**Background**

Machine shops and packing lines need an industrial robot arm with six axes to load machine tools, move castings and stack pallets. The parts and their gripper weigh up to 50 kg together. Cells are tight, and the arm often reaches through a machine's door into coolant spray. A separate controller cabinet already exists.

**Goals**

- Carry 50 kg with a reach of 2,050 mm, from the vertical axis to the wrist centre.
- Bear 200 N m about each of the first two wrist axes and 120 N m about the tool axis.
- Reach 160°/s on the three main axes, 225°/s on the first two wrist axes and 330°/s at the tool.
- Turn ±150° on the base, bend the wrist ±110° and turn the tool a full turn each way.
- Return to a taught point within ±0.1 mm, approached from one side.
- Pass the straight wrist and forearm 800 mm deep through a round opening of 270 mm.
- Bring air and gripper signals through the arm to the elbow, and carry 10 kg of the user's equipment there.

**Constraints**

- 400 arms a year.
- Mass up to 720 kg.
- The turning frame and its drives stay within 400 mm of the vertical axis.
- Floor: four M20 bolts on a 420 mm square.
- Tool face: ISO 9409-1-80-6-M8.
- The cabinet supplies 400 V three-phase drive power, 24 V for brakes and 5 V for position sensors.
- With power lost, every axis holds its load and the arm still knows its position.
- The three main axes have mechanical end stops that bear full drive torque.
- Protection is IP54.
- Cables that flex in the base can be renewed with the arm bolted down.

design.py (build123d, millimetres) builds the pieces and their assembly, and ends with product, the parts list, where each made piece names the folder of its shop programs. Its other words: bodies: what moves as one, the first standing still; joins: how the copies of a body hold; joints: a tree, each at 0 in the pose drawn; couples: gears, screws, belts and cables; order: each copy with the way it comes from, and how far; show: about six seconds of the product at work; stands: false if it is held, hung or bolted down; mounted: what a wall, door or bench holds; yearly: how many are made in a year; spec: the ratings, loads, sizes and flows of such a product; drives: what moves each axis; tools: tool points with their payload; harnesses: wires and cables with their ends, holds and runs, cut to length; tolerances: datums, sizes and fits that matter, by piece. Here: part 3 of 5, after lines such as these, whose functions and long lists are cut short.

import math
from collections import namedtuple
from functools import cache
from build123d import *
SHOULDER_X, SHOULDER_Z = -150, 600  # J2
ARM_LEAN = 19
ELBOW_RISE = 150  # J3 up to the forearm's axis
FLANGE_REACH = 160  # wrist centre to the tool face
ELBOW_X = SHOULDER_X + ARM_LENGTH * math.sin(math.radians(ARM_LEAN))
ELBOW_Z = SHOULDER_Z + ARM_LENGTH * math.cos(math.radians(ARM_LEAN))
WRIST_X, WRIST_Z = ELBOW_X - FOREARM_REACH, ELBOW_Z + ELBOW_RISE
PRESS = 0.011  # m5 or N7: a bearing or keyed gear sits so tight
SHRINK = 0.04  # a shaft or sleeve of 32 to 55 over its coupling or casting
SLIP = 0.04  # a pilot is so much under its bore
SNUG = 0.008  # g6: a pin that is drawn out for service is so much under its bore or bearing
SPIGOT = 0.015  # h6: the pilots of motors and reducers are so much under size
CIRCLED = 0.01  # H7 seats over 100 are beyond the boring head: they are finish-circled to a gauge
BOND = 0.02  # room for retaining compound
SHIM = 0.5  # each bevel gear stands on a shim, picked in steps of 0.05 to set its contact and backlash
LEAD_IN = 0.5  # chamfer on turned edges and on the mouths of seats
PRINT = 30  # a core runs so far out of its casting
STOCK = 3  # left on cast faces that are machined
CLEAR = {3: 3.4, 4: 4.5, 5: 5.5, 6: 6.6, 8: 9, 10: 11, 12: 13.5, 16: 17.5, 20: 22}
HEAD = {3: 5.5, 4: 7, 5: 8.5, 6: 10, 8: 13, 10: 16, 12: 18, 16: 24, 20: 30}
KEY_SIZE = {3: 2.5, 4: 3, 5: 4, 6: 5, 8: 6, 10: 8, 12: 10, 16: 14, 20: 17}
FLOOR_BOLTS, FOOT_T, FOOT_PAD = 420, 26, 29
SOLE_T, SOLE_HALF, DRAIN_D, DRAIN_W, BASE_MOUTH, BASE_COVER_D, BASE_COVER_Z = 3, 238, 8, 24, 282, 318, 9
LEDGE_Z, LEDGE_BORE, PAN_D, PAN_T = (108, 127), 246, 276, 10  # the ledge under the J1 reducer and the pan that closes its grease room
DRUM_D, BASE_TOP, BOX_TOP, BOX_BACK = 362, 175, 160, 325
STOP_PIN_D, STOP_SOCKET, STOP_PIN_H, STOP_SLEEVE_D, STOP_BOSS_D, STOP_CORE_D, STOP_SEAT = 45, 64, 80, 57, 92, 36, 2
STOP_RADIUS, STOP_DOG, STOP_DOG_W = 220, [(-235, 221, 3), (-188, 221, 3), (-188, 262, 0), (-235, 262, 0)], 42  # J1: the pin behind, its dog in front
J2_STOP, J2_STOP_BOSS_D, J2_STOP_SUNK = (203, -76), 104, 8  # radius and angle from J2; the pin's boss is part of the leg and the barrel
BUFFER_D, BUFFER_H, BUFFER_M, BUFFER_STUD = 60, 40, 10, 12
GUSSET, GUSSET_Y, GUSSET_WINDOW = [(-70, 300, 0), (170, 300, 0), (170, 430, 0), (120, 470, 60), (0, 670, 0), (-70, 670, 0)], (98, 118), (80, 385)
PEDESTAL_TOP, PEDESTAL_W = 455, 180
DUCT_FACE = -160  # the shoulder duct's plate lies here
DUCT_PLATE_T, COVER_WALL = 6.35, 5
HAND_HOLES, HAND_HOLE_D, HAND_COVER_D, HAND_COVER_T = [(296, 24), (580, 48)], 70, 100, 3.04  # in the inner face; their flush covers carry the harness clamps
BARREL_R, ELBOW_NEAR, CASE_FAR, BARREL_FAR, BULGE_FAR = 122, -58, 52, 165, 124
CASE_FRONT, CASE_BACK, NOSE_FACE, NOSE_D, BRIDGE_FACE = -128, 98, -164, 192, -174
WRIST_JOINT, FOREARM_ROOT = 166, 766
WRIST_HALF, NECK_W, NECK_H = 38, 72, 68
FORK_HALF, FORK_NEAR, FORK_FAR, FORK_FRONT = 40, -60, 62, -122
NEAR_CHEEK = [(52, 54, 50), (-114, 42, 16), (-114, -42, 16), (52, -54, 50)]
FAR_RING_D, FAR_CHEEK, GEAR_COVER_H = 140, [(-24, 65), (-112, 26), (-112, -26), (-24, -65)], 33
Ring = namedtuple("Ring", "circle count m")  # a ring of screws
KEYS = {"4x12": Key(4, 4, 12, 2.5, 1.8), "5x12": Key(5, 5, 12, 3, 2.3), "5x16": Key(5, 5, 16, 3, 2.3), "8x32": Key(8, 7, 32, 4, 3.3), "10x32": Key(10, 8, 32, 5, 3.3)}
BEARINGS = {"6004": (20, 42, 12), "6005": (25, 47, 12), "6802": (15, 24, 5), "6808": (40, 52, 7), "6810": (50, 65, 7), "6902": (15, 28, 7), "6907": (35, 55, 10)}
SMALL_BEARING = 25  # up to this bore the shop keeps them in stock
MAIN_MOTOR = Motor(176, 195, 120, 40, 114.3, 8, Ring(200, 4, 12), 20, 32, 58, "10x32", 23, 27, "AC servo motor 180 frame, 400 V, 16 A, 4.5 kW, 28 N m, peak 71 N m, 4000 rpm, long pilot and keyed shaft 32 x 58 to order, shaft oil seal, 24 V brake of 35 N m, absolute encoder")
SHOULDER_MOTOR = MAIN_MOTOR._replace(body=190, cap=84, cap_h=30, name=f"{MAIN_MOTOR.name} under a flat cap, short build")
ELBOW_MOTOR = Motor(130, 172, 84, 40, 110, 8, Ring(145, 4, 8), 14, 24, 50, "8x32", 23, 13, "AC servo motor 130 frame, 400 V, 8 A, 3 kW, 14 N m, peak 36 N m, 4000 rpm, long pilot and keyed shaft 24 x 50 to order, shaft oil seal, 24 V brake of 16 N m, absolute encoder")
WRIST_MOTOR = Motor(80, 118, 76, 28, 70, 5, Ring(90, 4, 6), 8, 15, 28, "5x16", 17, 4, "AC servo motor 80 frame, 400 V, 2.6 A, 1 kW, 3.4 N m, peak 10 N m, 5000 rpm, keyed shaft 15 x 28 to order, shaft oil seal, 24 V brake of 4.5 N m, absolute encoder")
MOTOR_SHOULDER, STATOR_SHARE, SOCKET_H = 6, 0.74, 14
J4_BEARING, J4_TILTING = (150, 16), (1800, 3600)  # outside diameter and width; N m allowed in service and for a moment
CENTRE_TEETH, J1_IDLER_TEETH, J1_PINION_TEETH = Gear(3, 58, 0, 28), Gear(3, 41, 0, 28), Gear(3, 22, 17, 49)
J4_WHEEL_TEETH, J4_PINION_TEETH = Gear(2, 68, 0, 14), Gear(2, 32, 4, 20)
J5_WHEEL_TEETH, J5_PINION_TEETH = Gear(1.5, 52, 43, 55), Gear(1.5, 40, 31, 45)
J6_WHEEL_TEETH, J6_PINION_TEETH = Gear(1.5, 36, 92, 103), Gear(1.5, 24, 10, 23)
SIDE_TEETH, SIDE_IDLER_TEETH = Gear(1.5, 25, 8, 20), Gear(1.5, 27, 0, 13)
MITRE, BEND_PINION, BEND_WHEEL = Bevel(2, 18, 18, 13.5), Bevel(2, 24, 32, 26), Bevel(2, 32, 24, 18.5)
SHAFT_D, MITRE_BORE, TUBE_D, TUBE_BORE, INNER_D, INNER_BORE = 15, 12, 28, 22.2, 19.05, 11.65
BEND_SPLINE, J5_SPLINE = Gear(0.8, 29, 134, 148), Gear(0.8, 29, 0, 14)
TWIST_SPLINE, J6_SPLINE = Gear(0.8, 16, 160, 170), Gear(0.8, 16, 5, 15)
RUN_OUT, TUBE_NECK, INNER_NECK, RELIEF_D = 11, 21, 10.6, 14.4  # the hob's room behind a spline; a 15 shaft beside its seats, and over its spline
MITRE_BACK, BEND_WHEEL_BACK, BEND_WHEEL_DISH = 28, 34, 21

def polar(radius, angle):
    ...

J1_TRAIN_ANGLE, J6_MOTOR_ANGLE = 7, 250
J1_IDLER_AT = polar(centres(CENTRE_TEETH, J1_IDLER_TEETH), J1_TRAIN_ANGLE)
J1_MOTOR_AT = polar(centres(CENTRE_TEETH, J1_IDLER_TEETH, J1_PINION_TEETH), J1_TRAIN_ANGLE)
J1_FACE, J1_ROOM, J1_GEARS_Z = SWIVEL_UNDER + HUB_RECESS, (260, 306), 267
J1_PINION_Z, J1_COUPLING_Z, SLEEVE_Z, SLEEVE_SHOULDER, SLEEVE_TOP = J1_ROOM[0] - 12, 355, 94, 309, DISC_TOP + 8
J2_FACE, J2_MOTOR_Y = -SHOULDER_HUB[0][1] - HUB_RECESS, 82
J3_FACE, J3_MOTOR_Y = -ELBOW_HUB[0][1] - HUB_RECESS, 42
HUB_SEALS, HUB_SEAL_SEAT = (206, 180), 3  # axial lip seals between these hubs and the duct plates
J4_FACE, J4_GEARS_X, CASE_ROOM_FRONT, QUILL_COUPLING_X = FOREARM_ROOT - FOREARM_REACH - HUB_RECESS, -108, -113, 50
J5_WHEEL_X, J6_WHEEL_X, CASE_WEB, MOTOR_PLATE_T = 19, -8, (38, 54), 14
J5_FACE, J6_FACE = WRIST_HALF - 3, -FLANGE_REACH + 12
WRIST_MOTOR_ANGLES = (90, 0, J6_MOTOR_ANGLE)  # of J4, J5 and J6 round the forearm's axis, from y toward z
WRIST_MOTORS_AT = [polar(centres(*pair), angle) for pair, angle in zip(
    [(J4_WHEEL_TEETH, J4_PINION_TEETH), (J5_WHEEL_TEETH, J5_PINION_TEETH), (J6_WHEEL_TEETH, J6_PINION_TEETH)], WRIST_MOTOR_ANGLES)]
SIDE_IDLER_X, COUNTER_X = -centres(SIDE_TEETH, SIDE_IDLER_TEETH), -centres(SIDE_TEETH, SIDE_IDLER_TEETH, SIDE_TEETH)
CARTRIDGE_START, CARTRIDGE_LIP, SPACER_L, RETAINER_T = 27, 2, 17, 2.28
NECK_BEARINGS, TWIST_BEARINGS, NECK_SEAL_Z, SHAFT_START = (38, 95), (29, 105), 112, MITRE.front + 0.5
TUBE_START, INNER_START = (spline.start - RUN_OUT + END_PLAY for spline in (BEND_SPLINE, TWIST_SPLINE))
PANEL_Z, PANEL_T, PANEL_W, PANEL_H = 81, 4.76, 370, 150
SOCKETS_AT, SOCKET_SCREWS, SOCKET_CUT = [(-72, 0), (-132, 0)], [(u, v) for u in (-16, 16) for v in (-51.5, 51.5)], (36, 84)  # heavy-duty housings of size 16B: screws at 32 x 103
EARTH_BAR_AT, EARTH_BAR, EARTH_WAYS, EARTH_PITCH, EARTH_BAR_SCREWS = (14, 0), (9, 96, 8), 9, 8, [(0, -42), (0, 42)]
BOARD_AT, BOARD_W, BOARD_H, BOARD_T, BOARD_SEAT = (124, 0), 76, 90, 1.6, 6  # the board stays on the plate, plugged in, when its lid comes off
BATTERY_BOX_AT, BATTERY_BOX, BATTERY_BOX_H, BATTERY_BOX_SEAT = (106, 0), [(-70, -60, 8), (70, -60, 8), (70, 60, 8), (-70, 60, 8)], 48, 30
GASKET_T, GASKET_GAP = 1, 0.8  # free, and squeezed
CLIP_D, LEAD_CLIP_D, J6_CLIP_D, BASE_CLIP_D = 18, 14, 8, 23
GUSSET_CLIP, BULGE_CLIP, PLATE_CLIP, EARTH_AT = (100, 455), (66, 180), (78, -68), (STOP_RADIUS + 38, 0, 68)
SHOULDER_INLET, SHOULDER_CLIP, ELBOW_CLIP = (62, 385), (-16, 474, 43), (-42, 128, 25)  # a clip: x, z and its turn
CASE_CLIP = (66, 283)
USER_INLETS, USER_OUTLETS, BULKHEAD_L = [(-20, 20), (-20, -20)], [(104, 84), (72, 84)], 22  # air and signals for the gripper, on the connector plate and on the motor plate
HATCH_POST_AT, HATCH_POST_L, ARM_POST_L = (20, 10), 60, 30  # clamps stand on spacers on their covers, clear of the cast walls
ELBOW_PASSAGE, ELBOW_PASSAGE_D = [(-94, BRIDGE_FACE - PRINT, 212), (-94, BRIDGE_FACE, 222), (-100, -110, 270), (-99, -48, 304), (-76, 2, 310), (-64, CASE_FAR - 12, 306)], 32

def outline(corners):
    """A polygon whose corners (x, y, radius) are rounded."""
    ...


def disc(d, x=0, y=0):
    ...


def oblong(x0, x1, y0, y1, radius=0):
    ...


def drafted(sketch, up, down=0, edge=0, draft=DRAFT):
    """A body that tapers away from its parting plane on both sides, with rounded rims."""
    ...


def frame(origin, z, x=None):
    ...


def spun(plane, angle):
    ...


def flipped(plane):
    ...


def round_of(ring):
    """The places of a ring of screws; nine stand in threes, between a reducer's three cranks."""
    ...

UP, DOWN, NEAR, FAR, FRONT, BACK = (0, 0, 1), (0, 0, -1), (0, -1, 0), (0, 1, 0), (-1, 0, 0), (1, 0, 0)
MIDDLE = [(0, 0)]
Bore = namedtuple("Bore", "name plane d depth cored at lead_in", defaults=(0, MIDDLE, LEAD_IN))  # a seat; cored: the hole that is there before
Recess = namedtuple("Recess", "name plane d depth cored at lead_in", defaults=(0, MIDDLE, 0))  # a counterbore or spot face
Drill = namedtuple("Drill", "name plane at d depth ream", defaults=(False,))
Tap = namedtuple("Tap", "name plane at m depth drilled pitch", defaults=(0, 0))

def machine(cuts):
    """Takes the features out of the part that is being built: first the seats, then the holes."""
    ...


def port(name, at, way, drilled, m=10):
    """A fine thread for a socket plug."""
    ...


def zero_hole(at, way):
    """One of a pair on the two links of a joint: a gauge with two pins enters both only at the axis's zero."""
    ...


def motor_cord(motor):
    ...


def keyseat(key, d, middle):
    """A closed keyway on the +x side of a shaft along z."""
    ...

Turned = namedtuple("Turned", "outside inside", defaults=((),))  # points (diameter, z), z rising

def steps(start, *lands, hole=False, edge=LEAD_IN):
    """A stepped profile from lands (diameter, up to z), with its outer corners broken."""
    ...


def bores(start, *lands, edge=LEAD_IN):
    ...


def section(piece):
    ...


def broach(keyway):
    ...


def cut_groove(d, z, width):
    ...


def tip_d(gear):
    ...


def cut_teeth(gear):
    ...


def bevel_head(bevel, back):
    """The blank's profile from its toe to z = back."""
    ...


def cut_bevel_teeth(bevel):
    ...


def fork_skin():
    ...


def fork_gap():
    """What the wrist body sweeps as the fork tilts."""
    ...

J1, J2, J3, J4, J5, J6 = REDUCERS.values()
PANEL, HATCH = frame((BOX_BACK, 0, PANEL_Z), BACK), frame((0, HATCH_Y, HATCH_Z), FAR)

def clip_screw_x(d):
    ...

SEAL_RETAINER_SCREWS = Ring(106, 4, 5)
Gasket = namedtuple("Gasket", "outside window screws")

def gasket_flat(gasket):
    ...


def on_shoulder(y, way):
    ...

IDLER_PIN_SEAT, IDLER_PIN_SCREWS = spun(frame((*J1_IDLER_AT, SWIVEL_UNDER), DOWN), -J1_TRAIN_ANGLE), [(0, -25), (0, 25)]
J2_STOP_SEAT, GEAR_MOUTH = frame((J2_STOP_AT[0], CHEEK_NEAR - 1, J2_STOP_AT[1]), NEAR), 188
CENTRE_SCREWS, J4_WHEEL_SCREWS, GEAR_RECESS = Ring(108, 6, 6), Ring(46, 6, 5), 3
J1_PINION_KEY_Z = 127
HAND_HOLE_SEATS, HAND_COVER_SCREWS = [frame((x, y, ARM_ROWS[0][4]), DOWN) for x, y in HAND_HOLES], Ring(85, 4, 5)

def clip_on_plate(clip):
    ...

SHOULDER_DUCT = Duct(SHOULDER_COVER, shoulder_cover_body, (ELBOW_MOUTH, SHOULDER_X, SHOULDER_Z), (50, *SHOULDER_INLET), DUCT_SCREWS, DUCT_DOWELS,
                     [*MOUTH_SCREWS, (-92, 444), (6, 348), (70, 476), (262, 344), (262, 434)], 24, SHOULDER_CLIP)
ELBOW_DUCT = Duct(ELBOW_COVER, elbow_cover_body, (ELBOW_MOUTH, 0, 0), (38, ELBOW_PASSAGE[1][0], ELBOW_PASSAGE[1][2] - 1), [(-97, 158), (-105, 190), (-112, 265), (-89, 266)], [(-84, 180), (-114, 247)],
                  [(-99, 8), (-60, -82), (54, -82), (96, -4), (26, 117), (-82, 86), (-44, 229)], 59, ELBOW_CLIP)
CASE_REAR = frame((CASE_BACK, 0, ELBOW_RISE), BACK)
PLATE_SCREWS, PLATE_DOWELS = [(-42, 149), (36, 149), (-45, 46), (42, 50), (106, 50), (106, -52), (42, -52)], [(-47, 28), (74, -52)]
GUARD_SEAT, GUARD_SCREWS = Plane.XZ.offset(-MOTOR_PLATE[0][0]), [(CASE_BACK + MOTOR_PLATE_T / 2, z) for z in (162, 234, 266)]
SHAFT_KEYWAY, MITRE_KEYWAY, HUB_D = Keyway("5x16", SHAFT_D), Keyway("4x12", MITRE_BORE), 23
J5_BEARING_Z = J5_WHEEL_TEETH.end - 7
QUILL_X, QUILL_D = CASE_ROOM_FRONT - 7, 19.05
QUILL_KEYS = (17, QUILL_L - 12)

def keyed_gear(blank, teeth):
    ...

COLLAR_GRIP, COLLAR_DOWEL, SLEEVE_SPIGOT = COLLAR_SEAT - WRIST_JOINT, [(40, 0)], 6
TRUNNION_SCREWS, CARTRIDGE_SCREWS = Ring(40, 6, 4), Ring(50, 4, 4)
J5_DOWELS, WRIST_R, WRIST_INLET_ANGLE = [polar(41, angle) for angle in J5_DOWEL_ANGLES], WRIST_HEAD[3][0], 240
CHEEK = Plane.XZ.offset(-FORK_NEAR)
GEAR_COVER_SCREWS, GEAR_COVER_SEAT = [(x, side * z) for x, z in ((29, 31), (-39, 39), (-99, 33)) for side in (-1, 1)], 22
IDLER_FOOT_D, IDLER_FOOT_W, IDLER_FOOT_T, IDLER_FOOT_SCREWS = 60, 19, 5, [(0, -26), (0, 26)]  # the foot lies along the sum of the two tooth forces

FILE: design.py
FORK_CUTS = [
    Bore("J5 reducer seat", frame((0, FORK_FAR, 0), FAR), J5.body + CIRCLED, FORK_FAR - FORK_HALF + 1, J5.body - 2 * STOCK),
    Tap("J5 case screws", frame((0, FORK_FAR, 0), FAR), round_of(J5.rim_screws), 5, 12),
    Bore("support bearing seat", CHEEK, 65 - PRESS, -FORK_NEAR - FORK_HALF + 1, 59),
    Recess("cartridge flange seat", CHEEK, 58.4, 3, at=[(COUNTER_X, 0)]),
    Bore("cartridge seat", CHEEK.offset(-3), 40, 46, at=[(COUNTER_X, 0)]),
    Tap("cartridge screws", CHEEK.offset(-3), [(COUNTER_X + u, v) for u, v in round_of(CARTRIDGE_SCREWS)], 4, 9),
    Drill("idler pin seat", CHEEK, [(SIDE_IDLER_X, 0)], 8, 8, True),
    Tap("idler foot screws", CHEEK, [(SIDE_IDLER_X, v) for _, v in IDLER_FOOT_SCREWS], 4, 13),
    port("J6 grease inlet", (-94, FORK_FAR, 0), FAR, 42),
    Tap("cover screws", CHEEK, GEAR_COVER_SCREWS, 4, 10),
    Bore("J6 reducer seat", frame((FORK_FRONT, 0, 0), FRONT), J6.body, 17),
    Recess("mitre room", frame((FORK_FRONT + 17, 0, 0), FRONT), 44, 21),
    Tap("J6 case screws", frame((FORK_FRONT, 0, 0), FRONT), round_of(J6.rim_screws), 5, 14)]
FORK_ZEROS = [zero_hole((0, 51, FAR_RING_D / 2), UP), zero_hole((-112, 0, -63), DOWN)]


def fork_room():
    with BuildPart() as room:
        add(fork_gap())
        extrude(Plane.XZ * disc(59), PRINT - FORK_NEAR)
        extrude(Plane.XZ * disc(J5.body - 2 * STOCK), -FORK_FAR - PRINT)
    return room.part


def make_tilting_housing():
    with BuildPart() as fork:
        add(fork_skin())
        add(fork_room(), mode=Mode.SUBTRACT)
        machine(FORK_CUTS + FORK_ZEROS)
    return fork.part


GEAR_GASKET = Gasket(NEAR_CHEEK, [(COUNTER_X - 31, -32, 31), (35, -32, 31), (35, 32, 31), (COUNTER_X - 31, 32, 31)], GEAR_COVER_SCREWS)
GEAR_COVER_CUTS = [Recess("screw heads", Plane.XY.offset(GEAR_COVER_H), 8, GEAR_COVER_H - GEAR_COVER_SEAT, at=GEAR_COVER_SCREWS),
                   Drill("screw holes", flipped(Plane.XY), GEAR_COVER_SCREWS, CLEAR[4], GEAR_COVER_SEAT + 1)]
COVER_EDGE = Edge.make_line(NEAR_CHEEK[2][:2], NEAR_CHEEK[3][:2])
GEAR_COVER_PORTS = [port(name, COVER_EDGE @ share + (0, 0, 13), (COVER_EDGE % 0).cross(Vector(UP)), 20)._replace(depth=16)
                    for name, share in (("side gear grease inlet", 0.26), ("side gear grease outlet", 0.62))]


def gear_cover_body():
    return drafted(outline(NEAR_CHEEK), GEAR_COVER_H, edge=7, draft=2)


def gear_cover_room():
    return drafted(outline(GEAR_GASKET.window), GEAR_COVER_H - COVER_WALL, edge=3, draft=3)


def make_gear_gasket():
    with BuildPart() as gasket:
        extrude(gasket_flat(GEAR_GASKET), GASKET_T)
    return gasket.part


def make_gear_cover():
    with BuildPart() as cover:
        add(gear_cover_body())
        add(gear_cover_room(), mode=Mode.SUBTRACT)
        machine(GEAR_COVER_CUTS + GEAR_COVER_PORTS)
    return cover.part


CIRCLIP_GROOVE = (33, NECK_BEARINGS[1] + 10, 1.6)  # DIN 471 for 35: diameter, z, width
BEND_PINION_BLANK = Turned(bevel_head(BEND_PINION, NECK_BEARINGS[0]) + [(40 + PRESS, NECK_BEARINGS[0]), (40 + PRESS, 47), (39, 47.5)]
                           + steps(47, (39, NECK_BEARINGS[1]), (35 + PRESS, NECK_SEAL_Z - 2), (TUBE_D, BEND_SPLINE.start - RUN_OUT), (tip_d(BEND_SPLINE), BEND_SPLINE.end))[2:],
                           bores(BEND_PINION.front, (28 + BOND, TWIST_BEARINGS[0] + 7), (24, BEND_SPLINE.end))[:-2]
                           + [(24, NECK_SEAL_Z + 5), (16, NECK_SEAL_Z + 5), (16, BEND_SPLINE.end - 0.5), (17, BEND_SPLINE.end)])
BEND_NECK, TWIST_NECK = (TUBE_NECK, BEND_SPLINE.start - RUN_OUT, RUN_OUT), (INNER_NECK, TWIST_SPLINE.start - RUN_OUT, RUN_OUT)
MITRE_COLLAR = bevel_head(MITRE, 24) + [(20, 24), (20, TWIST_BEARINGS[0] - SHIM), (SHAFT_D + PRESS, TWIST_BEARINGS[0] - SHIM)]
TWIST_PINION = Turned(MITRE_COLLAR + [(SHAFT_D + PRESS, TWIST_BEARINGS[0] + 8), (RELIEF_D, TWIST_BEARINGS[0] + 9), (RELIEF_D, TWIST_BEARINGS[1] - 2), (SHAFT_D + PRESS, TWIST_BEARINGS[1] - 1),
                                      (SHAFT_D + PRESS, NECK_SEAL_Z + 6), (RELIEF_D, NECK_SEAL_Z + 7)]
                      + steps(0, (RELIEF_D, TWIST_SPLINE.end))[2:] + [(INNER_NECK, TWIST_SPLINE.end), (7, TWIST_SPLINE.end + 6)])  # its nose picks up the inner shaft
BEND_WHEEL_BLANK = Turned(bevel_head(BEND_WHEEL, 32) + [(28, 32), (28, BEND_WHEEL_BACK)], bores(BEND_WHEEL.front, (42, BEND_WHEEL_DISH), (SHAFT_D, BEND_WHEEL_BACK)))
MITRE_BLANK = Turned(bevel_head(MITRE, 25) + [(HUB_D, 25), (HUB_D, MITRE_BACK)], bores(MITRE.front, (MITRE_BORE, MITRE_BACK)))
SIDE_GEAR_END = SIDE_TEETH.end - FORK_NEAR
CROSS_SHAFT = Turned(MITRE_COLLAR + [(SHAFT_D + PRESS, SIDE_GEAR_END - 1), (SHAFT_D - 1, SIDE_GEAR_END - 0.5)])
CROSS_KEY_Z = SIDE_GEAR_END - 9
CROSS_SHAFT_CUTS = [keyseat("5x12", SHAFT_D, CROSS_KEY_Z), Tap("end screw", Plane.XY.offset(SIDE_GEAR_END - 0.5), MIDDLE, 6, 13)]
CARTRIDGE_L = -FORK_NEAR - CARTRIDGE_START
CARTRIDGE_BORE = bores(0, (25, CARTRIDGE_LIP), (28, CARTRIDGE_L), edge=0.3)
TRUNNION = Turned(steps(0, (32 - SLIP, WRIST_HALF - CARTRIDGE_START), (50 + PRESS, CARTRIDGE_L)), CARTRIDGE_BORE)
TRUNNION_CUTS = [Drill("screw holes", Plane.XY.offset(CARTRIDGE_L), round_of(TRUNNION_SCREWS), CLEAR[4], 23)]
CARTRIDGE = Turned(steps(0, (40 - SLIP, CARTRIDGE_L - 3), (58, CARTRIDGE_L)), CARTRIDGE_BORE)
CARTRIDGE_CUTS = [Drill("screw holes", Plane.XY.offset(CARTRIDGE_L), round_of(CARTRIDGE_SCREWS), CLEAR[4], 4)]
INNER_SPACER = Turned(steps(0, (19, SPACER_L), edge=0.3), bores(0, (15.2, SPACER_L), edge=0.3))
OUTER_SPACER = Turned(steps(0, (27.9, SPACER_L), edge=0.3), bores(0, (24.5, SPACER_L), edge=0.3))
CENTRING_SLEEVE_IN = WRIST_JOINT - CIRCLIP_GROOVE[1]  # it is pressed home on the neck's bearing and shim; its funnel guides the tube shaft
CENTRING_SLEEVE_L = CENTRING_SLEEVE_IN + SLEEVE_SPIGOT - 0.2
CENTRING_SLEEVE = Turned([(54, 0), (54.9, LEAD_IN), (54.9, CENTRING_SLEEVE_IN - 20), (55 + SHRINK, CENTRING_SLEEVE_IN - 19), (55 + SHRINK, CENTRING_SLEEVE_IN - 1),
                          (55 - SNUG, CENTRING_SLEEVE_IN), (55 - SNUG, CENTRING_SLEEVE_L - LEAD_IN), (54, CENTRING_SLEEVE_L)],
                         bores(0, (50, 6), (47, NECK_SEAL_Z + 7 - CIRCLIP_GROOVE[1]), (TUBE_D + 1, CENTRING_SLEEVE_L - 4))[:-1] + [(38, CENTRING_SLEEVE_L)])
CENTRING_SLEEVE_CUTS = [Tap("pulling threads", Plane.XY.offset(CENTRING_SLEEVE_L), round_of(Ring(46, 2, 4)), 4, 10)]
SIDE_GEAR = Turned(steps(0, (HUB_D, SIDE_TEETH.start), (tip_d(SIDE_TEETH), SIDE_TEETH.end)), bores(0, (SHAFT_D, SIDE_TEETH.end)))
# A rib in the idler's bore lies between the outer rings of its two bearings, and a shim as thick between the inner rings
IDLER_SEAT, IDLER_RIB, IDLER_COLLAR = 6, 1, 6
SIDE_IDLER = Turned(steps(0, (tip_d(SIDE_IDLER_TEETH), SIDE_IDLER_TEETH.end)),
                    bores(0, (28 - PRESS, IDLER_SEAT), (25, IDLER_SEAT + IDLER_RIB), (28 - PRESS, SIDE_IDLER_TEETH.end), edge=0.3))
SIDE_IDLER_PIN = Turned(steps(-6, (8 - SNUG, 0), (IDLER_FOOT_D, IDLER_FOOT_T), (18.8, IDLER_COLLAR), (SHAFT_D - SNUG, 20.5), edge=0.3))
SIDE_IDLER_PIN_CUTS = [Drill("screw holes", Plane.XY.offset(IDLER_FOOT_T), IDLER_FOOT_SCREWS, CLEAR[4], IDLER_FOOT_T + 1), Tap("end screw", Plane.XY.offset(20.5), MIDDLE, 6, 11)]
REDUCER_CAP = Turned([(J5.rim - 1, 0), (J5.rim, 0.5), (J5.rim, 6), (J5.rim - 2, 7), (112, 7), (100, 13)], bores(0, (J5.body + 0.1, 3.5), (96, 8))[:-2] + [(96, 8), (0, 8), (0, 13)])
REDUCER_CAP_CUTS = [Drill("screw holes", Plane.XY.offset(7), round_of(J5.rim_screws), CLEAR[5], 8), port("J5 grease outlet", (0, 0, 13), UP, 16)]
# The tool face is ISO 9409-1-80-6-M8: rim 100 h8, recess 50 H7, six M8 and one pin hole 8 H7 on a circle of 80.
FLANGE_T, FLANGE_SEAT = FLANGE_REACH + J6_FACE, 5.5
TOOL_FLANGE = Turned(steps(-2.5, (40 - SLIP, 0), (100, FLANGE_T), edge=0.8), [(0, -2.5), (0, FLANGE_T - 6), (50, FLANGE_T - 6), (50, FLANGE_T - 0.5), (51, FLANGE_T)])
TOOL_FACE = Plane.XY.offset(FLANGE_T)
TOOL_FLANGE_CUTS = [
    Tap("tool screws", TOOL_FACE, round_of(Ring(80, 6, 8)), 8, FLANGE_T + 2.5),
    Drill("tool pin", TOOL_FACE, [(40, 0)], 8, FLANGE_T + 2, True),
    Recess("screw heads", TOOL_FACE, 11, FLANGE_T - FLANGE_SEAT, at=round_of(J6.hub_screws)),
    Drill("screw holes", Plane.XY.offset(FLANGE_SEAT), round_of(J6.hub_screws), CLEAR[6], FLANGE_SEAT + 1)]
FLANGE_TURN, FLANGE_DOWEL = -90, polar(35.5, 60)  # the dowel ties the tool's pin hole to the J6 carrier
TOOL_FLANGE_JIG = [Drill("carrier dowel", frame((*FLANGE_DOWEL, 0), DOWN), MIDDLE, 5, 7, True), zero_hole((-50, 0, FLANGE_T / 2), FRONT), port("J6 grease outlet", (0, 0, FLANGE_T - 6), UP, 16)]


def make_bend_pinion():
    with BuildPart() as pinion:
        revolve(section(BEND_PINION_BLANK), Axis.Z)
        cut_groove(*CIRCLIP_GROOVE)
        cut_groove(*BEND_NECK)
        cut_bevel_teeth(BEND_PINION)
        cut_teeth(BEND_SPLINE)
    return pinion.part


def make_twist_pinion():
    with BuildPart() as pinion:
        revolve(section(TWIST_PINION), Axis.Z)
        cut_groove(*TWIST_NECK)
        cut_bevel_teeth(MITRE)
        cut_teeth(TWIST_SPLINE)
    return pinion.part


def make_bend_wheel():
    with BuildPart() as wheel:
        revolve(section(BEND_WHEEL_BLANK), Axis.Z)
        cut_bevel_teeth(BEND_WHEEL)
        broach(SHAFT_KEYWAY)
    return wheel.part


def make_mitre_gear():
    with BuildPart() as gear:
        revolve(section(MITRE_BLANK), Axis.Z)
        cut_bevel_teeth(MITRE)
        broach(MITRE_KEYWAY)
    return gear.part


def make_cross_shaft():
    with BuildPart() as shaft:
        revolve(section(CROSS_SHAFT), Axis.Z)
        cut_bevel_teeth(MITRE)
        machine(CROSS_SHAFT_CUTS)
    return shaft.part


def make_side_gear():
    return keyed_gear(SIDE_GEAR, SIDE_TEETH)


def make_side_idler():
    with BuildPart() as gear:
        revolve(section(SIDE_IDLER), Axis.Z)
        cut_teeth(SIDE_IDLER_TEETH)
    return gear.part


def make_trunnion():
    with BuildPart() as trunnion:
        revolve(section(TRUNNION), Axis.Z)
        machine(TRUNNION_CUTS)
    return trunnion.part


def make_cartridge():
    with BuildPart() as cartridge:
        revolve(section(CARTRIDGE), Axis.Z)
        machine(CARTRIDGE_CUTS)
    return cartridge.part


def make_inner_spacer():
    with BuildPart() as spacer:
        revolve(section(INNER_SPACER), Axis.Z)
    return spacer.part


def make_outer_spacer():
    with BuildPart() as spacer:
        revolve(section(OUTER_SPACER), Axis.Z)
    return spacer.part


def make_centring_sleeve():
    with BuildPart() as sleeve:
        revolve(section(CENTRING_SLEEVE), Axis.Z)
        machine(CENTRING_SLEEVE_CUTS)
    return sleeve.part


def make_side_idler_pin():
    with BuildPart() as pin:
        revolve(section(SIDE_IDLER_PIN), Axis.Z)
        Box(IDLER_FOOT_W, 100, 100, mode=Mode.INTERSECT)
        machine(SIDE_IDLER_PIN_CUTS)
    return pin.part


def make_reducer_cap():
    with BuildPart() as cap:
        revolve(section(REDUCER_CAP), Axis.Z)
        machine(REDUCER_CAP_CUTS)
    return cap.part


def make_tool_flange():
    with BuildPart() as flange:
        revolve(section(TOOL_FLANGE), Axis.Z)
        machine(TOOL_FLANGE_CUTS + TOOL_FLANGE_JIG)
    return flange.part


Retainer = namedtuple("Retainer", "d bore screws flats", defaults=(0,))
CARTRIDGE_FLATS = 57  # four flats on its retainer, so that it clears the side idler's foot whichever way it goes on
TRUNNION_RETAINER, CARTRIDGE_RETAINER, SEAL_RETAINER = Retainer(53, 25, TRUNNION_SCREWS), Retainer(59, 25, CARTRIDGE_SCREWS, CARTRIDGE_FLATS), Retainer(122, 76, SEAL_RETAINER_SCREWS)


def retainer_flat(retainer):
    with BuildSketch() as flat:
        Circle(retainer.d / 2)
        if retainer.flats:
            Rectangle(retainer.flats, retainer.flats, mode=Mode.INTERSECT)
        Circle(retainer.bore / 2, mode=Mode.SUBTRACT)
        with Locations(*round_of(retainer.screws)):
            Circle(CLEAR[retainer.screws.m] / 2, mode=Mode.SUBTRACT)
    return flat.sketch


def make_trunnion_retainer():
    with BuildPart() as retainer:
        extrude(retainer_flat(TRUNNION_RETAINER), RETAINER_T)
    return retainer.part


def make_cartridge_retainer():
    with BuildPart() as retainer:
        extrude(retainer_flat(CARTRIDGE_RETAINER), RETAINER_T)
    return retainer.part


def make_seal_retainer():
    with BuildPart() as retainer:
        extrude(retainer_flat(SEAL_RETAINER), RETAINER_T)
    return retainer.part


# ---------------------------------------------------------------- bought: servo motors
def round_part(*points):
    """A solid of revolution about z through points (diameter, z)."""
    with BuildPart() as part:
        revolve(Plane.XZ * outline([(d / 2, z) for d, z in points]), Axis.Z)
    return part.part


def tube(bore, d, start, end):
    return round_part((bore, start), (d, start), (d, end), (bore, end))


def motor_section(motor, square):
    """The square of a motor's frame, with its corners scooped out for the screws."""
    with BuildSketch() as sketch:
        Rectangle(square, square)
        with PolarLocations(motor.screws.circle / 2 + 1.2 * motor.screws.m, 4, 45):
            Circle(2.2 * motor.screws.m, mode=Mode.SUBTRACT)
        Circle(motor.screws.circle / 2 + 0.3 * motor.screws.m, mode=Mode.INTERSECT)
    return sketch.sketch


def motor_sockets(motor):
    """Mouth and diameter of the power socket and of the encoder socket."""
    return [((0, motor.square / 2 + SOCKET_H, 16 - motor.body), motor.plug), ((0, motor.cap / 2 + SOCKET_H, -motor.body - 0.5 * motor.cap_h), 12)]


def motor_key_z(motor):
    return motor.reach - 2 - KEYS[motor.key].length / 2


def make_motor_stator(motor):
    end = -round(STATOR_SHARE * motor.body)
    with BuildPart() as stator:
        half = motor.square / 2
        extrude(oblong(-half, half, -half, half, 0.125 * motor.square), motor.flange, dir=DOWN)
        extrude(motor_section(motor, motor.square - 2), -end, dir=DOWN)
        add(round_part((0, 0), (motor.pilot - SPIGOT, 0), (motor.pilot - SPIGOT, motor.pilot_h - 0.5), (motor.pilot - 1, motor.pilot_h), (0.85 * motor.pilot, motor.pilot_h), (0.8 * motor.pilot, 3), (0, 3)))
        add([tube(0, motor.shaft + 5.1, end, 3), tube(0, 0.55 * motor.square, end + 6, -motor.flange)], mode=Mode.SUBTRACT)
        with Locations(*round_of(motor.screws)):
            Hole(CLEAR[motor.screws.m] / 2, motor.flange)
    return stator.part


def make_motor_rotor(motor):
    end, journal, magnets = -round(STATOR_SHARE * motor.body), motor.shaft + 5, 0.55 * motor.square - 2
    tail = -motor.body - motor.cap_h / 2
    with BuildPart() as rotor:
        add(round_part((0, tail), (10, tail), (10, 1 - motor.body), (journal, 1 - motor.body), (journal, end + 6.1), (magnets, end + 6.1), (magnets, -motor.flange - 0.1),
                       (journal, -motor.flange - 0.1), (journal, MOTOR_SHOULDER), (motor.shaft, MOTOR_SHOULDER), (motor.shaft, motor.reach - 0.5), (motor.shaft - 1, motor.reach), (0, motor.reach)))
        machine([keyseat(motor.key, motor.shaft, motor_key_z(motor)), Tap("end screw", Plane.XY.offset(motor.reach), MIDDLE, end_screw(motor), 18)])
    return rotor.part


def end_screw(motor):
    return 6 if motor is WRIST_MOTOR else 8


def add_socket(mouth, d):
    plane = frame(mouth, FAR)
    extrude(plane * disc(d), -SOCKET_H - 4)
    extrude(plane.offset(3 - SOCKET_H) * oblong(-d / 2 - 2, d / 2 + 2, -d / 2 - 2, d / 2 + 2, 3), -8)


def make_motor_brake(motor):
    start = -round(STATOR_SHARE * motor.body)
    with BuildPart() as brake:
        extrude(Plane.XY.offset(start) * motor_section(motor, 0.96 * motor.square), motor.body + start, dir=DOWN)
        add(round_part((0, start), (1.3 * motor.square, start), (1.3 * motor.square, 0.08 * motor.square - motor.body), (0.9 * motor.square, -motor.body), (0, -motor.body)), mode=Mode.INTERSECT)
        add([tube(0, motor.shaft + 5.1, -motor.body, start), tube(0, 0.7 * motor.square, start - 6, start)], mode=Mode.SUBTRACT)
        add_socket(*motor_sockets(motor)[0])
    return brake.part


def make_motor_encoder(motor):
    half = motor.cap / 2
    with BuildPart() as encoder:
        extrude(Plane.XY.offset(-motor.body) * oblong(-half, half, -half, half, 16 if motor is WRIST_MOTOR else 0.4 * motor.cap), motor.cap_h, dir=DOWN)
        fillet(encoder.faces().sort_by(Axis.Z)[0].edges(), motor.cap_h / 2 - 11)
        extrude(motor_section(motor, motor.square), motor.body + motor.cap_h, dir=DOWN, mode=Mode.INTERSECT)
        add(tube(0, 10.1, -motor.body - motor.cap_h / 2 - 1, -motor.body), mode=Mode.SUBTRACT)
        add_socket(*motor_sockets(motor)[1])
    return encoder.part


# ---------------------------------------------------------------- bought: cycloidal reducers; cranks, discs and pins are inside the carrier's waist
def reducer_inside(reducer):
    """The case's bore, a main bearing's width, and where the seal and the two main bearings begin."""
    bore, width = J4_BEARING if reducer is J4 else ((reducer.hub + 2 * reducer.body) // 3, round(reducer.length / 7))
    return bore, width, -reducer.step - width / 2, (-reducer.step - 1.5 * width - 1, 1 - reducer.length)


def reducer_o_ring(reducer):
    """Bore, cord and z of the O-ring on the case's spigot."""
    cord = 2 if reducer.body > 130 else 1.5
    return reducer.body - 1.6 * cord, cord, 8 - reducer.rim_at if reducer is J5 else -reducer.rim_at - reducer.rim_t - 5


def carrier_grip(reducer):
    """How much of the carrier lies under the head of a through screw."""
    return CARRIER_SCREW_L[reducer] - CARRIER_THREAD_L[reducer]


CARRIER_SCREW_L, CARRIER_THREAD_L = {J1: 110, J4: 80, J5: 60}, {J1: 24, J4: 22, J5: 14}


def make_reducer_case(reducer):
    bore, width, _, (front, back) = reducer_inside(reducer)
    groove, cord, z = reducer_o_ring(reducer)
    with BuildPart() as case:
        revolve(section(Turned(steps(-reducer.length, (reducer.body - SPIGOT, -reducer.rim_at - reducer.rim_t), (reducer.rim, -reducer.rim_at), (reducer.body - SPIGOT, -reducer.step)),
                               bores(-reducer.length, (bore, back + width), (bore - 4, front), (bore, -reducer.step), edge=0.3))), Axis.Z)
        if reducer is J5:  # its case turns, and carries the input's tail in an end wall
            extrude(Plane.XY.offset(-reducer.length) * (disc(reducer.body - 2) - disc(bore + 2)), 1, dir=DOWN)
            extrude(Plane.XY.offset(-reducer.length - 1) * (disc(reducer.body - SPIGOT) - disc(reducer.bore + 0.1) - [disc(11, *spot) for spot in round_of(reducer.hub_screws)]), 2, dir=DOWN)
        add(tube(groove, reducer.body, z - 0.7 * cord, z + 0.7 * cord), mode=Mode.SUBTRACT)
        with Locations(*[(x, y, -reducer.rim_at - reducer.rim_t / 2) for x, y in round_of(reducer.rim_screws)]):
            Cylinder(CLEAR[reducer.rim_screws.m] / 2, reducer.rim_t, mode=Mode.SUBTRACT)
    return case.part


def input_collar(reducer, play=0):
    """The bearing that keeps an input shaft in its carrier."""
    return tube(reducer.bore - 1, reducer.bore + 8 + 2 * play, -reducer.length / 2 - 4 - play, -reducer.length / 2 + 4 + play)


def make_reducer_carrier(reducer):
    _, width, _, (front, back) = reducer_inside(reducer)
    m, spots = reducer.hub_screws.m, round_of(reducer.hub_screws)
    with BuildPart() as carrier:
        revolve(section(Turned(steps(-reducer.length, (reducer.hub - SPIGOT, back + width + 0.05), (reducer.hub + 5, front - 0.05), (reducer.hub - SPIGOT, 0)),
                               bores(-reducer.length, (reducer.bore + 0.1, 0)))), Axis.Z)
        add([tube(reducer.hub - 2, reducer.hub + 5, z, z + 0.9) for z in (back - 0.95, front + width + 0.05)])  # the main bearings stand back to back between these shoulders
        if reducer.through:
            with Locations(*spots):
                Hole(CLEAR[m] / 2, reducer.length)
            with Locations(*[(x, y, -reducer.length) for x, y in spots]):
                Hole(HEAD[m] / 2 + 0.5, reducer.length - carrier_grip(reducer))
        else:
            machine([Tap("output screws", Plane.XY, spots, m, 2.25 * m)])
        if reducer not in INPUT_SCREW_L:
            add(input_collar(reducer, 0.05), mode=Mode.SUBTRACT)
        if reducer is J6:
            machine([Bore("flange pilot", Plane.XY, 40, 3), Drill("dowel", spun(Plane.XY, FLANGE_TURN), [FLANGE_DOWEL], 5, 7)])
        if reducer is J5:
            machine([Drill("dowels", Plane.XY, J5_DOWELS, 6, 11)])
    return carrier.part


def make_reducer_bearing(reducer):
    bore, width, *_ = reducer_inside(reducer)
    return tube(reducer.hub + 0.06, bore, 0, width)


def make_reducer_seal(reducer):
    bore, width, *_ = reducer_inside(reducer)
    return shaft_seal(reducer.hub - SPIGOT, bore, width / 2)


J1_INPUT_END, J4_INPUT_END = J1_GEARS_Z + GEAR_RECESS - J1_FACE, J4_FACE - J4_GEARS_X - GEAR_RECESS
INPUT_SCREW_L = {J2: 70, J3: 55}
J5_STUB = (J5_FACE - BEND_WHEEL_BACK - SHIM, J5_FACE - BEND_WHEEL_DISH - 0.3)
J6_STUB = (J6_FACE - COUNTER_X + MITRE_BACK + SHIM, J6_FACE - COUNTER_X + SHAFT_START)


def make_hollow_input(reducer, bore, start, end, screws):
    """The input of J1 or J4: a tube, with its gear screwed to its end."""
    with BuildPart() as shaft:
        add([tube(bore, reducer.bore, start, end), input_collar(reducer)])
        machine([Tap("gear screws", frame((0, 0, end), UP if end > start else DOWN), round_of(screws), screws.m, 14)])
    return shaft.part


def input_screw_z(reducer, motor, motor_z):
    return motor_z + motor.reach + INPUT_SCREW_L[reducer] - 13


def make_input_gear(reducer, motor, motor_z):
    """The input of J2 or J3, keyed on the motor's shaft."""
    end = input_screw_z(reducer, motor, motor_z)
    with BuildPart() as gear:
        revolve(section(Turned(steps(motor_z + MOTOR_SHOULDER, (reducer.bore, end - 22), (reducer.bore - 14, end)),
                               bores(motor_z + MOTOR_SHOULDER, (motor.shaft + 0.02, motor_z + motor.reach + 2), (CLEAR[8], end)))), Axis.Z)
        key = KEYS[motor.key]
        extrude(Plane.XY.offset(motor_z) * oblong(0, motor.shaft / 2 + key.hub, -key.w / 2, key.w / 2), motor.reach + 2, mode=Mode.SUBTRACT)
    return gear.part


def make_input_shaft(reducer, inner_end, shoulder, end, d, key, m):
    """The input of J5 or J6, with a keyed stub for its bevel gear."""
    with BuildPart() as shaft:
        add(round_part((0, inner_end), (reducer.bore, inner_end), (reducer.bore, shoulder), (d, shoulder), (d, end), (0, end)))
        add(input_collar(reducer))
        machine([keyseat(key, d, (shoulder + end) / 2), Tap("end screw", frame((0, 0, end), UP if end > shoulder else DOWN), MIDDLE, m, 14)])
    return shaft.part


# ---------------------------------------------------------------- bought: small parts
def hexagon(across_flats):
    with BuildSketch() as sketch:
        RegularPolygon(across_flats / 2, 6, major_radius=False)
    return sketch.sketch


@cache
def screw(standard, m, length):
    shank = [(0, -length), (m - 1, -length), (m, 0.5 - length), (m, 0)]
    with BuildPart() as part:
        if standard == "ISO4762":
            top, socket = m, KEY_SIZE[m]
            add(round_part(*shank, (HEAD[m], 0), (HEAD[m], 0.9 * m), (0.9 * HEAD[m], m), (0, m)))
        else:
            top, socket = 0.55 * m, 2 * m / 3
            add(round_part(*shank, (1.75 * m, 0), (1.75 * m, 0.08 * m), (1.5 * m, 0.26 * m), (0.8 * m, top), (0, top)))
        extrude(Plane.XY.offset(top) * hexagon(socket), -0.55 * top, mode=Mode.SUBTRACT)
    return part.part


def socket_plug(m, length):
    with BuildPart() as plug:
        add(round_part((0, -length), (m - 1, -length), (m, 0.5 - length), (m, 0), (0, 0)))
        extrude(hexagon(m / 2), -0.4 * m, mode=Mode.SUBTRACT)
    return plug.part


def parallel_key(name):
    key = KEYS[name]
    with BuildPart() as part:
        with BuildSketch():
            SlotOverall(key.length, key.w)
        extrude(amount=key.h)
    return part.part


def bearing_ring(name, inner):
    """Small bearings are two plain rings; in the larger ones the row of balls is a ridge of the inner ring, which runs in the outer ring's groove."""
    bore, d, width = BEARINGS[name]
    land, balls, rim = (bore + share * (d - bore) for share in (0.32, 0.68, 0.75))
    low, high = width / 4, 3 * width / 4
    ridge, groove = [], []
    if bore > SMALL_BEARING:
        ridge = [(land, low), (balls, low), (balls, high), (land, high)]
        groove = [(land + 0.1, high + 0.03), (balls + 0.1, high + 0.03), (balls + 0.1, low - 0.03), (land + 0.1, low - 0.03)]
    if inner:
        return round_part((bore + 0.6, 0), (land, 0), *ridge, (land, width), (bore + 0.6, width), (bore, width - 0.3), (bore, 0.3))
    return round_part((land + 0.1, 0.3), (rim, 0.3), (rim, 0), (d - 0.6, 0), (d, 0.3), (d, width - 0.3), (d - 0.6, width), (rim, width), (rim, width - 0.3), (land + 0.1, width - 0.3), *groove)


def shaft_seal(bore, d, width):
    """Its lip is drawn free, 0.4 into the shaft."""
    room = d - bore
    return round_part((bore + 0.2 * room, 0), (d, 0), (d, width), (d - 0.25 * room, width), (d - 0.25 * room, 0.3 * width), (bore + 0.35 * room, 0.3 * width),
                      (bore + 0.35 * room, 0.95 * width), (bore + 0.2 * room, 0.95 * width), (bore - 0.8, 0.72 * width), (bore + 0.2 * room, 0.3 * width))


def face_seal(d, gap):
    """An axial lip seal that sits in a recess; its lip is drawn free, 0.4 into the plate that it runs on."""
    top = HUB_SEAL_SEAT + gap + 0.4
    return round_part((d - 14, 0), (d, 0), (d, HUB_SEAL_SEAT + 1), (d - 10, HUB_SEAL_SEAT + 1), (d - 4, top - 0.8), (d - 6, top), (d - 14, HUB_SEAL_SEAT + 1))


def bung(d, length, holes):
    """A slit rubber insert that closes a bore round its bundles; it is drawn free, 6 per cent over the bore."""
    free = 1.06 * d
    with BuildPart() as part:
        add(round_part((0, -length), (d - 1.6, -length), (free, -0.7 * length), (free, 0), (d + 5, 0), (d + 5, 2), (0, 2)))
        for hole in holes:
            extrude(disc(*hole), length + 2, both=True, mode=Mode.SUBTRACT)
    return part.part


def buffer():
    return round_part((0, -BUFFER_STUD), (BUFFER_M - 1, -BUFFER_STUD), (BUFFER_M, 0.5 - BUFFER_STUD), (BUFFER_M, 0), (BUFFER_D, 0), (BUFFER_D, BUFFER_H - 2), (BUFFER_D - 4, BUFFER_H), (0, BUFFER_H))


def earth_bar():
    """The wires go in along z, each under its own screw."""
    w, length, h = EARTH_BAR
    with BuildPart() as bar:
        extrude(oblong(-w / 2, w / 2, -length / 2, length / 2), h)
        with GridLocations(0, EARTH_PITCH, 1, EARTH_WAYS):
            add(tube(0, 4.5, 1, h), mode=Mode.SUBTRACT)
            add(frame((w / 2, 0, h / 2), BACK) * tube(0, 6, 0, 3))
        with Locations(*EARTH_BAR_SCREWS):
            Hole(CLEAR[4] / 2)
    return bar.part


def o_ring(bore, cord):
    with BuildPart() as ring:
        Torus((bore + cord) / 2, cord / 2)
    return ring.part


def spring_pin(d, length):
    """ISO 8752, as fitted; its slot looks along y. It gives way to the error between a hole in a bought carrier and one that is made apart from it."""
    wall = d / 5
    with BuildPart() as pin:
        revolve(section(Turned(steps(0, (d, length), edge=wall / 2), [(d - 2 * wall, 0), (d - 2 * wall, length)])), Axis.Z)
        extrude(oblong(-0.3 * wall, 0.3 * wall, 0, d), length, mode=Mode.SUBTRACT)
    return pin.part


def circlip():
    with BuildPart() as ring:
        with BuildSketch():
            add([disc(CIRCLIP_GROOVE[0] + 6.2, 0, 0.8), oblong(-7.5, 7.5, -21, -12, 2)])
            add([disc(CIRCLIP_GROOVE[0]), oblong(-2.5, 2.5, -25, 0), disc(2.5, -5, -18.5), disc(2.5, 5, -18.5)], mode=Mode.SUBTRACT)
        extrude(amount=1.5)
    return ring.part


def clip_height(d):
    return d / 2 + 2.3


def p_clip(d):
    """The bundle runs along y."""
    with BuildPart() as clip:
        extrude(Plane.XZ * (disc(d + 4.4, 0, clip_height(d)) + oblong(0, clip_screw_x(d) + 7, 0, 1.8) - disc(d, 0, clip_height(d))), 7.5, both=True)
        with Locations((clip_screw_x(d), 0)):
            Hole(3.2, 3)
    return clip.part


def clamp_post(length):
    with BuildPart() as post:
        extrude(hexagon(13) - disc(6), length)
    return post.part


def motor_o_ring(motor):
    return o_ring(motor.pilot, motor_cord(motor))


def grommet(bore, hole, plate):
    rim, lip = hole + 5, 1.5
    return round_part((bore + 2, -lip), (rim, -lip), (rim, 0), (hole, 0), (hole, plate), (rim, plate), (rim, plate + lip), (bore + 2, plate + lip), (bore, plate), (bore, 0))


def open_grommet(bore, hole, length):
    """It has one flange, for a plate that lies on a casting; it is drawn free, 1 over its hole."""
    return round_part((bore, -length), (hole - 1, -length), (hole + 1, 2 - length), (hole + 1, 0), (hole + 5, 0), (hole + 5, 2), (bore + 4, 2), (bore, 0))

def panel_socket():
    """A bulkhead housing with its insert and locking lever; z points out of the base."""
    w, h = SOCKET_CUT
    with BuildPart() as socket:
        extrude(oblong(-21.5, 21.5, -56.5, 56.5, 4), 4)
        extrude(oblong(-21, 21, -46.5, 46.5, 5), 28)
        extrude(Plane.XY.offset(12) * (oblong(-27, 27, -24, 24, 4) - oblong(-24, 24, -18, 18)), 10)
        extrude(Plane.XY.offset(28) * oblong(-17, 17, -42, 42, 2), -10, mode=Mode.SUBTRACT)
        extrude(oblong(0.5 - w / 2, w / 2 - 0.5, 0.5 - h / 2, h / 2 - 0.5, 3), PANEL_T + 2, dir=DOWN)
        with Locations(*SOCKET_SCREWS):
            Hole(CLEAR[4] / 2, 5)
    return socket.part


def bulkhead(mouth, bore, shank=BULKHEAD_L):
    """A union, socket or gland with an M16x1.5 shank, which a nut holds in a plate."""
    with BuildPart() as part:
        extrude(hexagon(20), 5)
        add([tube(0, 16, -shank, 0), tube(0, 14, 5, 16)])
        add(tube(0, mouth, 6, 16), mode=Mode.SUBTRACT)
        if bore:
            Hole(bore / 2)
    return part.part


def bulkhead_nut():
    with BuildPart() as nut:
        extrude(hexagon(20) - disc(16), 6)
    return nut.part


# ---------------------------------------------------------------- where things stand
FLOOR_BOLT_L, FLOOR_WASHER_T = 55, 3
SOLE = Pos(0, 0, FLOOR_BOLT_L - FLOOR_WASHER_T - FOOT_PAD)  # all heights count from the sole; the floor bolts reach from there to z = 0, into the user's floor plate


def along(place, z):
    return place * Pos(0, 0, z)


def turn(angle):
    return Rot(0, 0, angle)


def way_of(place):
    return [round(v, 6) for v in Plane(place).z_dir]


def point_of(place):
    return [round(v, 4) for v in (SOLE * place).position]


OVER = Rot(180, 0, 0)
SIDE_VIEW = Plane.XZ.location
ARM = Pos(SHOULDER_X, 0, SHOULDER_Z) * SIDE_VIEW * turn(90 - ARM_LEAN)
ELBOW, WRIST = Pos(ELBOW_X, 0, ELBOW_Z), Pos(WRIST_X, 0, WRIST_Z)
BASE_COVER = Pos(0, 0, BASE_COVER_Z) * OVER
BATTERY_SEAT, BOARD = PANEL.location * Pos(*BATTERY_BOX_AT, PANEL_T), PANEL.location * Pos(*BOARD_AT, PANEL_T + BOARD_SEAT)
EARTH_BAR_SEAT, PAN = PANEL.location * Pos(*EARTH_BAR_AT) * OVER, Pos(0, 0, LEDGE_Z[0] - GASKET_GAP - PAN_T)
STOP_POSTS = [Pos(STOP_RADIUS, 0, BOX_TOP - STOP_SEAT), along(J2_STOP_SEAT.location, -J2_STOP_SUNK)]
SHOULDER_PLATE, ELBOW_PLATE = along(SIDE_VIEW, -DUCT_FACE), ELBOW * along(SIDE_VIEW, -BRIDGE_FACE)
MOTOR_PLATE_AT, GUARD_AT, CHEEK_AT = ELBOW * CASE_REAR.location, ELBOW * GUARD_SEAT.location, WRIST * CHEEK.location
FOREARM_AXIS, CASE_AXIS = WRIST * Plane.YZ.location, ELBOW * Pos(0, 0, ELBOW_RISE) * Plane.YZ.location
CROSS_AXIS, COUNTER_AXIS, IDLER_AXIS = (WRIST * Pos(x, 0, 0) * SIDE_VIEW for x in (0, COUNTER_X, SIDE_IDLER_X))

CASES = {"J1": Pos(0, 0, J1_FACE), "J2": on_shoulder(J2_FACE, NEAR).location, "J3": ELBOW * along(SIDE_VIEW, -J3_FACE),
         "J4": along(CASE_AXIS, J4_FACE) * OVER, "J5": along(CROSS_AXIS, -J5_FACE), "J6": along(FOREARM_AXIS, J6_FACE) * OVER}
CARRIERS = {joint: CASES[joint] * turn(angle) for joint, angle in zip(CASES, (J1_TRAIN_ANGLE, 90 - ARM_LEAN, 90 - ARM_LEAN, 0, 0, 0))}
FLANGE, REDUCER_CAP_AT = CASES["J6"] * turn(FLANGE_TURN), along(CASES["J5"], -J5.rim_at - J5.rim_t) * OVER

# Each gear has a tooth and its keyway on its own +x; its mate is turned by half a pitch.
J1_MOTOR, J2_MOTOR, J3_MOTOR = Pos(*J1_MOTOR_AT, PEDESTAL_TOP) * OVER * turn(180), on_shoulder(J2_MOTOR_Y, NEAR).location * turn(-90), ELBOW * along(SIDE_VIEW, -J3_MOTOR_Y) * turn(-90)
J1_PINION_AXIS = Pos(*J1_MOTOR_AT) * turn(J1_TRAIN_ANGLE + 180 / J1_PINION_TEETH.teeth)
J1_ROTOR = along(J1_PINION_AXIS, PEDESTAL_TOP) * OVER
J1_IDLER_AXIS = Pos(*J1_IDLER_AT) * turn(J1_TRAIN_ANGLE)
PINION_AXES = [CASE_AXIS * Pos(*spot) * turn(angle + 180 / gear.teeth) for spot, angle, gear in zip(WRIST_MOTORS_AT, WRIST_MOTOR_ANGLES, (J4_PINION_TEETH, J5_PINION_TEETH, J6_PINION_TEETH))]
WRIST_ROTORS = [along(axis, CASE_BACK + MOTOR_PLATE_T) * OVER for axis in PINION_AXES]
WRIST_MOTORS = [MOTOR_PLATE_AT * Pos(*spot, MOTOR_PLATE_T) * turn(angle) * OVER for spot, angle in zip(WRIST_MOTORS_AT, (90, 90, 0))]
QUILL = along(PINION_AXES[0], QUILL_X)
TUBE_SHAFT, INNER_AXIS = along(FOREARM_AXIS, TUBE_START), FOREARM_AXIS * turn(J6_MOTOR_ANGLE)
BEND_WHEEL_AXIS = CROSS_AXIS * turn(180 / BEND_WHEEL.teeth) * OVER
J5_INPUT, J6_INPUT = CASES["J5"] * turn(180 / BEND_WHEEL.teeth), CASES["J6"] * turn(180 / MITRE.teeth)
J6_MITRE_AXIS = along(J6_INPUT, J6_FACE - COUNTER_X)
MOTORS = [("Main motor", 1, MAIN_MOTOR, J1_MOTOR), ("Shoulder motor", 1, SHOULDER_MOTOR, J2_MOTOR), ("Elbow motor", 1, ELBOW_MOTOR, J3_MOTOR),
          *[("Wrist motor", k + 1, WRIST_MOTOR, place) for k, place in enumerate(WRIST_MOTORS)]]

CLAMP_COVERS = [along(ARM * seat.location, -HAND_COVER_T) for seat in HAND_HOLE_SEATS]
HATCH_POST, ARM_POSTS = HATCH.location * Pos(*HATCH_POST_AT) * OVER, [(cover * OVER, "Lower arm-1") for cover in CLAMP_COVERS]
BASE_CLIP = HATCH_POST * turn(-90) * Pos(-clip_screw_x(BASE_CLIP_D), 0, HATCH_POST_L)
CLIPS = [(SHOULDER_PLATE * clip_on_plate(SHOULDER_CLIP), "Shoulder plate-1"), (ELBOW_PLATE * clip_on_plate(ELBOW_CLIP), "Elbow plate-1"),
         (ELBOW * frame((CASE_CLIP[0], CASE_FAR, CASE_CLIP[1]), FAR, UP).location, "Elbow housing-1"),
         *[(post * turn(90) * Pos(-clip_screw_x(CLIP_D), 0, ARM_POST_L), host) for post, host in ARM_POSTS]]
LEAD_CLIPS = [(frame((GUSSET_CLIP[0], GUSSET_Y[0], GUSSET_CLIP[1]), NEAR).location, "Swivel frame-1"),
              (ELBOW * frame((BULGE_CLIP[0], BULGE_FAR, BULGE_CLIP[1]), FAR, FRONT).location, "Elbow housing-1")]
J6_CLIP = MOTOR_PLATE_AT * Pos(*PLATE_CLIP, MOTOR_PLATE_T) * turn(-90)
ALL_CLIPS = [(BASE_CLIP_D, BASE_CLIP, "Base-1"), *[(CLIP_D, *clip) for clip in CLIPS], *[(LEAD_CLIP_D, *clip) for clip in LEAD_CLIPS], (J6_CLIP_D, J6_CLIP, "Motor plate-1")]
SLEEVE_BUNG, INLET_GROMMET = Pos(0, 0, SLEEVE_TOP), SHOULDER_PLATE * Pos(*SHOULDER_INLET) * OVER
ELBOW_GROMMET = ELBOW_PLATE * Pos(*ELBOW_DUCT.inlet[1:], DUCT_PLATE_T)  # keeps the trunk off the plate's cut edge
PASSAGE_BUNG = ELBOW * frame((ELBOW_PASSAGE[-1][0], CASE_FAR, ELBOW_PASSAGE[-1][2]), FAR).location

# Bearings: place, the shaft in it, the housing round it.
FIRST_BEARING, IDLER_SHIM = CARTRIDGE_START + CARTRIDGE_LIP, along(IDLER_AXIS, IDLER_COLLAR + BEARINGS["6902"][2] - FORK_NEAR)
BEARINGS_AT = {
    "6004": [(along(J1_PINION_AXIS, J1_ROOM[0]) * OVER, "J1 pinion-1", "Swivel frame-1")],
    "6005": [(along(J1_IDLER_AXIS, J1_GEARS_Z + z) * OVER, "J1 idler pin-1", "J1 idler-1") for z in (24, 12)],
    "6802": [(along(FOREARM_AXIS, TWIST_BEARINGS[1]), "Twist pinion-1", "Bend pinion-1")],
    "6808": [(along(FOREARM_AXIS, NECK_BEARINGS[0]), "Bend pinion-1", "Wrist body-1")],
    "6907": [(along(FOREARM_AXIS, NECK_BEARINGS[1]), "Bend pinion-1", "Wrist body-1"), (along(CASE_AXIS, CASE_WEB[1]) * OVER, "J5 wheel-1", "Elbow housing-1")],
    "6810": [(along(CHEEK_AT, -7), "Trunnion-1", "Tilting housing-1")],
    "6902": [*[(along(axis, FIRST_BEARING + z), shaft, housing) for axis, shaft, housing in ((CROSS_AXIS, "Cross shaft-1", "Trunnion-1"), (COUNTER_AXIS, "Cross shaft-2", "Cartridge-1")) for z in (0, SPACER_L + 7)],
             *[(place, "Side idler pin-1", "Side idler-1") for place in (IDLER_SHIM * OVER, along(IDLER_SHIM, IDLER_RIB))],
             (along(FOREARM_AXIS, TWIST_BEARINGS[0]), "Twist pinion-1", "Bend pinion-1"),
             (along(CASE_AXIS, J5_WHEEL_X + J5_WHEEL_TEETH.end) * OVER, "J6 wheel-1", "J5 wheel-1"),
             (MOTOR_PLATE_AT, "J6 wheel-1", "Motor plate-1"),
             (along(QUILL, 7) * OVER, "Quill shaft-1", "Elbow housing-1")]}
SHIMS = [(along(CROSS_AXIS, FIRST_BEARING - SHIM), "Cross shaft-1"), (along(COUNTER_AXIS, FIRST_BEARING - SHIM), "Cross shaft-2"),
         (along(FOREARM_AXIS, TWIST_BEARINGS[0] - SHIM), "Twist pinion-1"), (along(J5_INPUT, J5_STUB[0]), "J5 reducer input-1")]
INNER_SEALS = [(along(FOREARM_AXIS, NECK_SEAL_Z + 5) * OVER, "Bend pinion-1"), (along(CASE_AXIS, J5_WHEEL_X + J5_BEARING_Z - 6), "J5 wheel-1")]


def key_on(place, name, d, z):
    return place * Plane((d / 2 - KEYS[name].shaft, 0, z), x_dir=UP, z_dir=BACK).location


def motor_key(place, motor):
    return key_on(place, motor.key, motor.shaft, motor_key_z(motor))


# Keys, washers, dowels and plugs: place, and the copy that carries it.
KEYS_AT = {
    "10x32": [(motor_key(J1_ROTOR, MAIN_MOTOR), "Main motor rotor-1"), (key_on(along(J1_PINION_AXIS, J1_PINION_Z), "10x32", 32, J1_PINION_KEY_Z), "J1 pinion-1"), (motor_key(J2_MOTOR, SHOULDER_MOTOR), "Shoulder motor rotor-1")],
    "8x32": [(motor_key(J3_MOTOR, ELBOW_MOTOR), "Elbow motor rotor-1")],
    "4x12": [(key_on(J6_INPUT, "4x12", MITRE_BORE, sum(J6_STUB) / 2), "J6 reducer input-1")],
    "5x12": [(key_on(J5_INPUT, "5x12", SHAFT_D, sum(J5_STUB) / 2), "J5 reducer input-1"),
             *[(key_on(axis, "5x12", SHAFT_D, CROSS_KEY_Z), f"Cross shaft-{k + 1}") for k, axis in enumerate((CROSS_AXIS, COUNTER_AXIS))]],
    "5x16": [*[(motor_key(place, WRIST_MOTOR), f"Wrist motor rotor-{k + 1}") for k, place in enumerate(WRIST_ROTORS)],
             *[(key_on(QUILL, "5x16", SHAFT_D, z), "Quill shaft-1") for z in QUILL_KEYS]]}
END_WASHER_T, MITRE_WASHER_T, LOCK_WASHER_T = 3, 1.2, 0.7
MITRE_WASHER = along(J6_MITRE_AXIS, MITRE.front) * OVER
END_WASHERS = [(along(WRIST_ROTORS[1], MOTOR_SHOULDER + J5_PINION_TEETH.end), "J5 pinion-1"), (along(WRIST_ROTORS[2], MOTOR_SHOULDER + J6_PINION_TEETH.end), "J6 pinion-1"),
               (along(BEND_WHEEL_AXIS, BEND_WHEEL_DISH) * OVER, "Bend wheel-1"),
               (along(CROSS_AXIS, SIDE_GEAR_END), "Side gear-1"), (along(COUNTER_AXIS, SIDE_GEAR_END), "Side gear-2"), (along(IDLER_AXIS, SIDE_GEAR_END + 1), "Side idler pin-1"),
               *[(IDLER_PIN_SEAT.location * Pos(*spot), "Swivel frame-1") for spot in IDLER_PIN_SCREWS]]
DOWELS = [*[(MOTOR_PLATE_AT * Pos(*spot, -10), "Elbow housing-1") for spot in PLATE_DOWELS], (FOREARM_AXIS * Pos(*COLLAR_DOWEL[0], WRIST_JOINT + 10) * OVER, "Forearm-1"),
          *[(SHOULDER_PLATE * Pos(*spot, -10), "Swivel frame-1") for spot in SHOULDER_DUCT.dowels], *[(ELBOW_PLATE * Pos(*spot, -10), "Elbow housing-1") for spot in ELBOW_DUCT.dowels]]
